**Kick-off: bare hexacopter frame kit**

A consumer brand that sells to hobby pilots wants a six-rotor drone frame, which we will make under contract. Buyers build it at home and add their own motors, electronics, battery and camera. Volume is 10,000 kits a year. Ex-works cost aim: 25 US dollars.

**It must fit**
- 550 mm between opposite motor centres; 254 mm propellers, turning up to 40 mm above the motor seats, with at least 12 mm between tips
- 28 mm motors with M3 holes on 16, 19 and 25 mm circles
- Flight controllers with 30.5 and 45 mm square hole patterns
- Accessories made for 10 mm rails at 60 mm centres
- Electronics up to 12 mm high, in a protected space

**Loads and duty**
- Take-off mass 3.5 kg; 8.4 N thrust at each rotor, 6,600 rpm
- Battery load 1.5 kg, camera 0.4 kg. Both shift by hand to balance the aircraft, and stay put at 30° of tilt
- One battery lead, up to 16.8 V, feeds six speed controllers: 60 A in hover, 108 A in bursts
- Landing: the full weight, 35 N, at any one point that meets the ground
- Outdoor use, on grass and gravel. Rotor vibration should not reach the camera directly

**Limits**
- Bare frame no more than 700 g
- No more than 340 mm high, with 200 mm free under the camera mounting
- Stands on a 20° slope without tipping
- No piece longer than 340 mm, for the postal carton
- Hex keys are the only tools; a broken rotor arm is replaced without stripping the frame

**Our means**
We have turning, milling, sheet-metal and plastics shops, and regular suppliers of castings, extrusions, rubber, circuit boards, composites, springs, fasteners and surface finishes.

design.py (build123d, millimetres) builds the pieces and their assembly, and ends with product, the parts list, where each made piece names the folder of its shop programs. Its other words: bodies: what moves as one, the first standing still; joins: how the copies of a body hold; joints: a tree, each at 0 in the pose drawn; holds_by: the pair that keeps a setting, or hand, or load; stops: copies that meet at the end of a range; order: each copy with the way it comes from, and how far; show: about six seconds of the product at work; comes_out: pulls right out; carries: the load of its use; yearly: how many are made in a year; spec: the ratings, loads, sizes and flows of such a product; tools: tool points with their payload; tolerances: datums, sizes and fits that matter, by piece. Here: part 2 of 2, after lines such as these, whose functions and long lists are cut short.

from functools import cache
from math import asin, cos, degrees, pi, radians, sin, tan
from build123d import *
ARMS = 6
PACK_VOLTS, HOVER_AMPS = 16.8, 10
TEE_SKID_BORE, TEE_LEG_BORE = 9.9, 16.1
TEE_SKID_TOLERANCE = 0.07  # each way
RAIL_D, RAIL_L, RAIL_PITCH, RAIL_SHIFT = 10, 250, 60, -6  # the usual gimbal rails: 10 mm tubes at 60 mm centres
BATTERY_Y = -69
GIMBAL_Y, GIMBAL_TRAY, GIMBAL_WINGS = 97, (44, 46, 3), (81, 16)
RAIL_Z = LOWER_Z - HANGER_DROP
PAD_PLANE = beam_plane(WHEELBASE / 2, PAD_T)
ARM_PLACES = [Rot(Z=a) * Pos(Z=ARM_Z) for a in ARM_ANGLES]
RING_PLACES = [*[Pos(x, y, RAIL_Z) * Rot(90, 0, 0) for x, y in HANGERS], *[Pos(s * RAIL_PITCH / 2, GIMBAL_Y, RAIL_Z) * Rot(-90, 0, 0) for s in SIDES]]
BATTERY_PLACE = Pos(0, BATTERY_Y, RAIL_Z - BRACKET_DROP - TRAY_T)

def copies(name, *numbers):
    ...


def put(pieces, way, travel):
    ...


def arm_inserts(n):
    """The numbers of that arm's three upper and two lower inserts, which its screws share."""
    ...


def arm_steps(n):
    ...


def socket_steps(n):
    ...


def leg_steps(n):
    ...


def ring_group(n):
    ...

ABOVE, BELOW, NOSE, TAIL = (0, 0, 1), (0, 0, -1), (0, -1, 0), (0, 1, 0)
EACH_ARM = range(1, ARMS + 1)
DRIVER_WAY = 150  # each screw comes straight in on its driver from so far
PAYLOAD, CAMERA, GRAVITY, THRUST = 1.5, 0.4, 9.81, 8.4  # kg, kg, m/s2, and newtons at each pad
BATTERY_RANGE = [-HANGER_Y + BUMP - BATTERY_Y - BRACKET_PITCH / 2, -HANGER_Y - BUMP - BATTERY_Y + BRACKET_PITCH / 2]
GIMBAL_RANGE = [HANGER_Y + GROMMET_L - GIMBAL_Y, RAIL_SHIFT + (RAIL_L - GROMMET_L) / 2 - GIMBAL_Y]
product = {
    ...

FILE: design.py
    "joins": [
        *[[f"Arm-{n}", f"Arm rod-{n}", "overmould"] for n in EACH_ARM],
        # All inserts are melted in on their knurls, not pressed cold
        *[[f"Arm insert-{k}", f"Arm-{n}", "press"] for n in EACH_ARM for group in arm_inserts(n) for k in group],
        *[[f"Hanger insert-{k + 1}", f"Ring hanger-{k // 2 + 1}", "press"] for k in range(2 * len(RING_PLACES))],
        *[[f"Socket insert-{k + 1}", f"Leg socket-{k // 4 + 1}", "press"] for k in range(8)],
        *[[f"Leg socket-{n}", f"Leg tube-{n}", "clamp"] for n in (1, 2)],
        *[[f"Tee clamp-{n}", f"{tube_name}-{n}", "clamp"] for n in (1, 2) for tube_name in ("Leg tube", "Skid tube")],
        # Sleeves and caps are stretched over the skids
        *[[f"{soft}-{k + 1}", f"Skid tube-{k // 2 + 1}", "press"] for k in range(4) for soft in ("Foam sleeve", "Skid cap")],
        *[[f"Grommet-{n}", f"Ring hanger-{n}", "snap"] for n in range(1, 7)],
        *[[f"Rail-{k % 2 + 1}", f"Grommet-{k + 1}", "press"] for k in range(4)],
    ],
    "joints": [
        # The brackets straddle the front hangers, where the pack balances the camera at y = -26.
        # Without a camera the rails are drawn back by hand, and the carrier is hung between the hangers
        {"name": "battery slide", "type": "slide", "on": "frame", "moves": "battery tray", "at": [0, BATTERY_Y, RAIL_Z], "axis": list(TAIL),
         "range": BATTERY_RANGE, "holds_by": ["Battery bracket-1", "Rail-1"]},
        {"name": "gimbal slide", "type": "slide", "on": "frame", "moves": "gimbal tray", "at": [0, GIMBAL_Y, RAIL_Z], "axis": list(TAIL),
         "range": GIMBAL_RANGE, "holds_by": ["Grommet-5", "Rail-1"], "comes_out": True},
    ],
    "stops": [
        {"joint": "battery slide", "at": BATTERY_RANGE[0], "between": ["Battery bracket-2", "Grommet-1"]},
        {"joint": "battery slide", "at": BATTERY_RANGE[1], "between": ["Battery bracket-1", "Grommet-1"]},
        {"joint": "gimbal slide", "at": GIMBAL_RANGE[0], "between": ["Grommet-5", "Grommet-3"]},
    ],
    # The arms go on before anything hangs in the way of their foot screws
    "order": [
        {"put": ["Lower plate-1"]},
        *[step for n in range(1, 5) for step in (ring_group(n), put([f"@ring {n}"], BELOW, 20))],
        put(copies("Frame screw", *range(5 * ARMS + 1, 5 * ARMS + 9)), ABOVE, DRIVER_WAY),
        *socket_steps(1), *socket_steps(2),
        *[step for n in EACH_ARM for step in ({"group": f"arm {n}", "steps": arm_steps(n)}, put([f"@arm {n}"], ABOVE, 30),
                                              put(copies("Frame screw", *arm_inserts(n)[1]), BELOW, DRIVER_WAY))],
        put(["Top plate-1"], ABOVE, 40),
        put(copies("Frame screw", *range(1, 3 * ARMS + 1)), ABOVE, DRIVER_WAY),
        {"group": "battery carrier", "steps": [{"put": ["Battery tray-1"]}, put(copies("Battery bracket", 1, 2), ABOVE, 20),
                                               put(copies("Tray screw", 1, 2, 3, 4), BELOW, DRIVER_WAY)]},
        put(["@battery carrier"], BELOW, 40),
        put(copies("Rail", 1, 2), TAIL, RAIL_L),
        {"group": "gimbal carrier", "steps": [{"put": ["Gimbal tray-1"]}, *[step for n in (5, 6) for step in (ring_group(n), put([f"@ring {n}"], ABOVE, 20))],
                                              put(copies("Gimbal screw", 1, 2, 3, 4), BELOW, DRIVER_WAY)]},
        put(["@gimbal carrier"], TAIL, 50),
        *leg_steps(1), *leg_steps(2),
    ],
    "show": [
        {"move": {"battery slide": BATTERY_RANGE[1] - 1}, "seconds": 1.5},
        {"move": {"gimbal slide": GIMBAL_RANGE[0] + 1}, "seconds": 1.2},
        {"move": {"battery slide": BATTERY_RANGE[0] + 1, "gimbal slide": GIMBAL_RANGE[1] - 1}, "seconds": 2},
        {"move": {"battery slide": 0, "gimbal slide": 0}, "seconds": 1.3},
    ],
    "tools": [{"on": "Battery tray-1", "at": [0, BATTERY_Y, BATTERY_PLACE.position.Z], "payload_kg": PAYLOAD}],
    "carries": [{"on": ["Battery tray-1"], "newtons": round(PAYLOAD * GRAVITY)}, {"on": ["Gimbal tray-1"], "newtons": round(CAMERA * GRAVITY)}],
    "tolerances": {"Tee clamp": {"features": [{"at": [0, 0, 0], "d": TEE_SKID_BORE, "size": [-TEE_SKID_TOLERANCE, TEE_SKID_TOLERANCE]}]}},
    "spec": {
        "grams": 624,
        "size": [590, 516, 302],
        "volts": PACK_VOLTS,
        "use": "outdoor",
        "rpm": 6600,  # of the buyer's rotors, which shake the frame
        "loads": [{"on": f"Arm-{n}", "newtons": THRUST, "way": list(ABOVE), "at": list((ARM_PLACES[n - 1] * PAD_PLANE.location).position)} for n in EACH_ARM],
    },
}
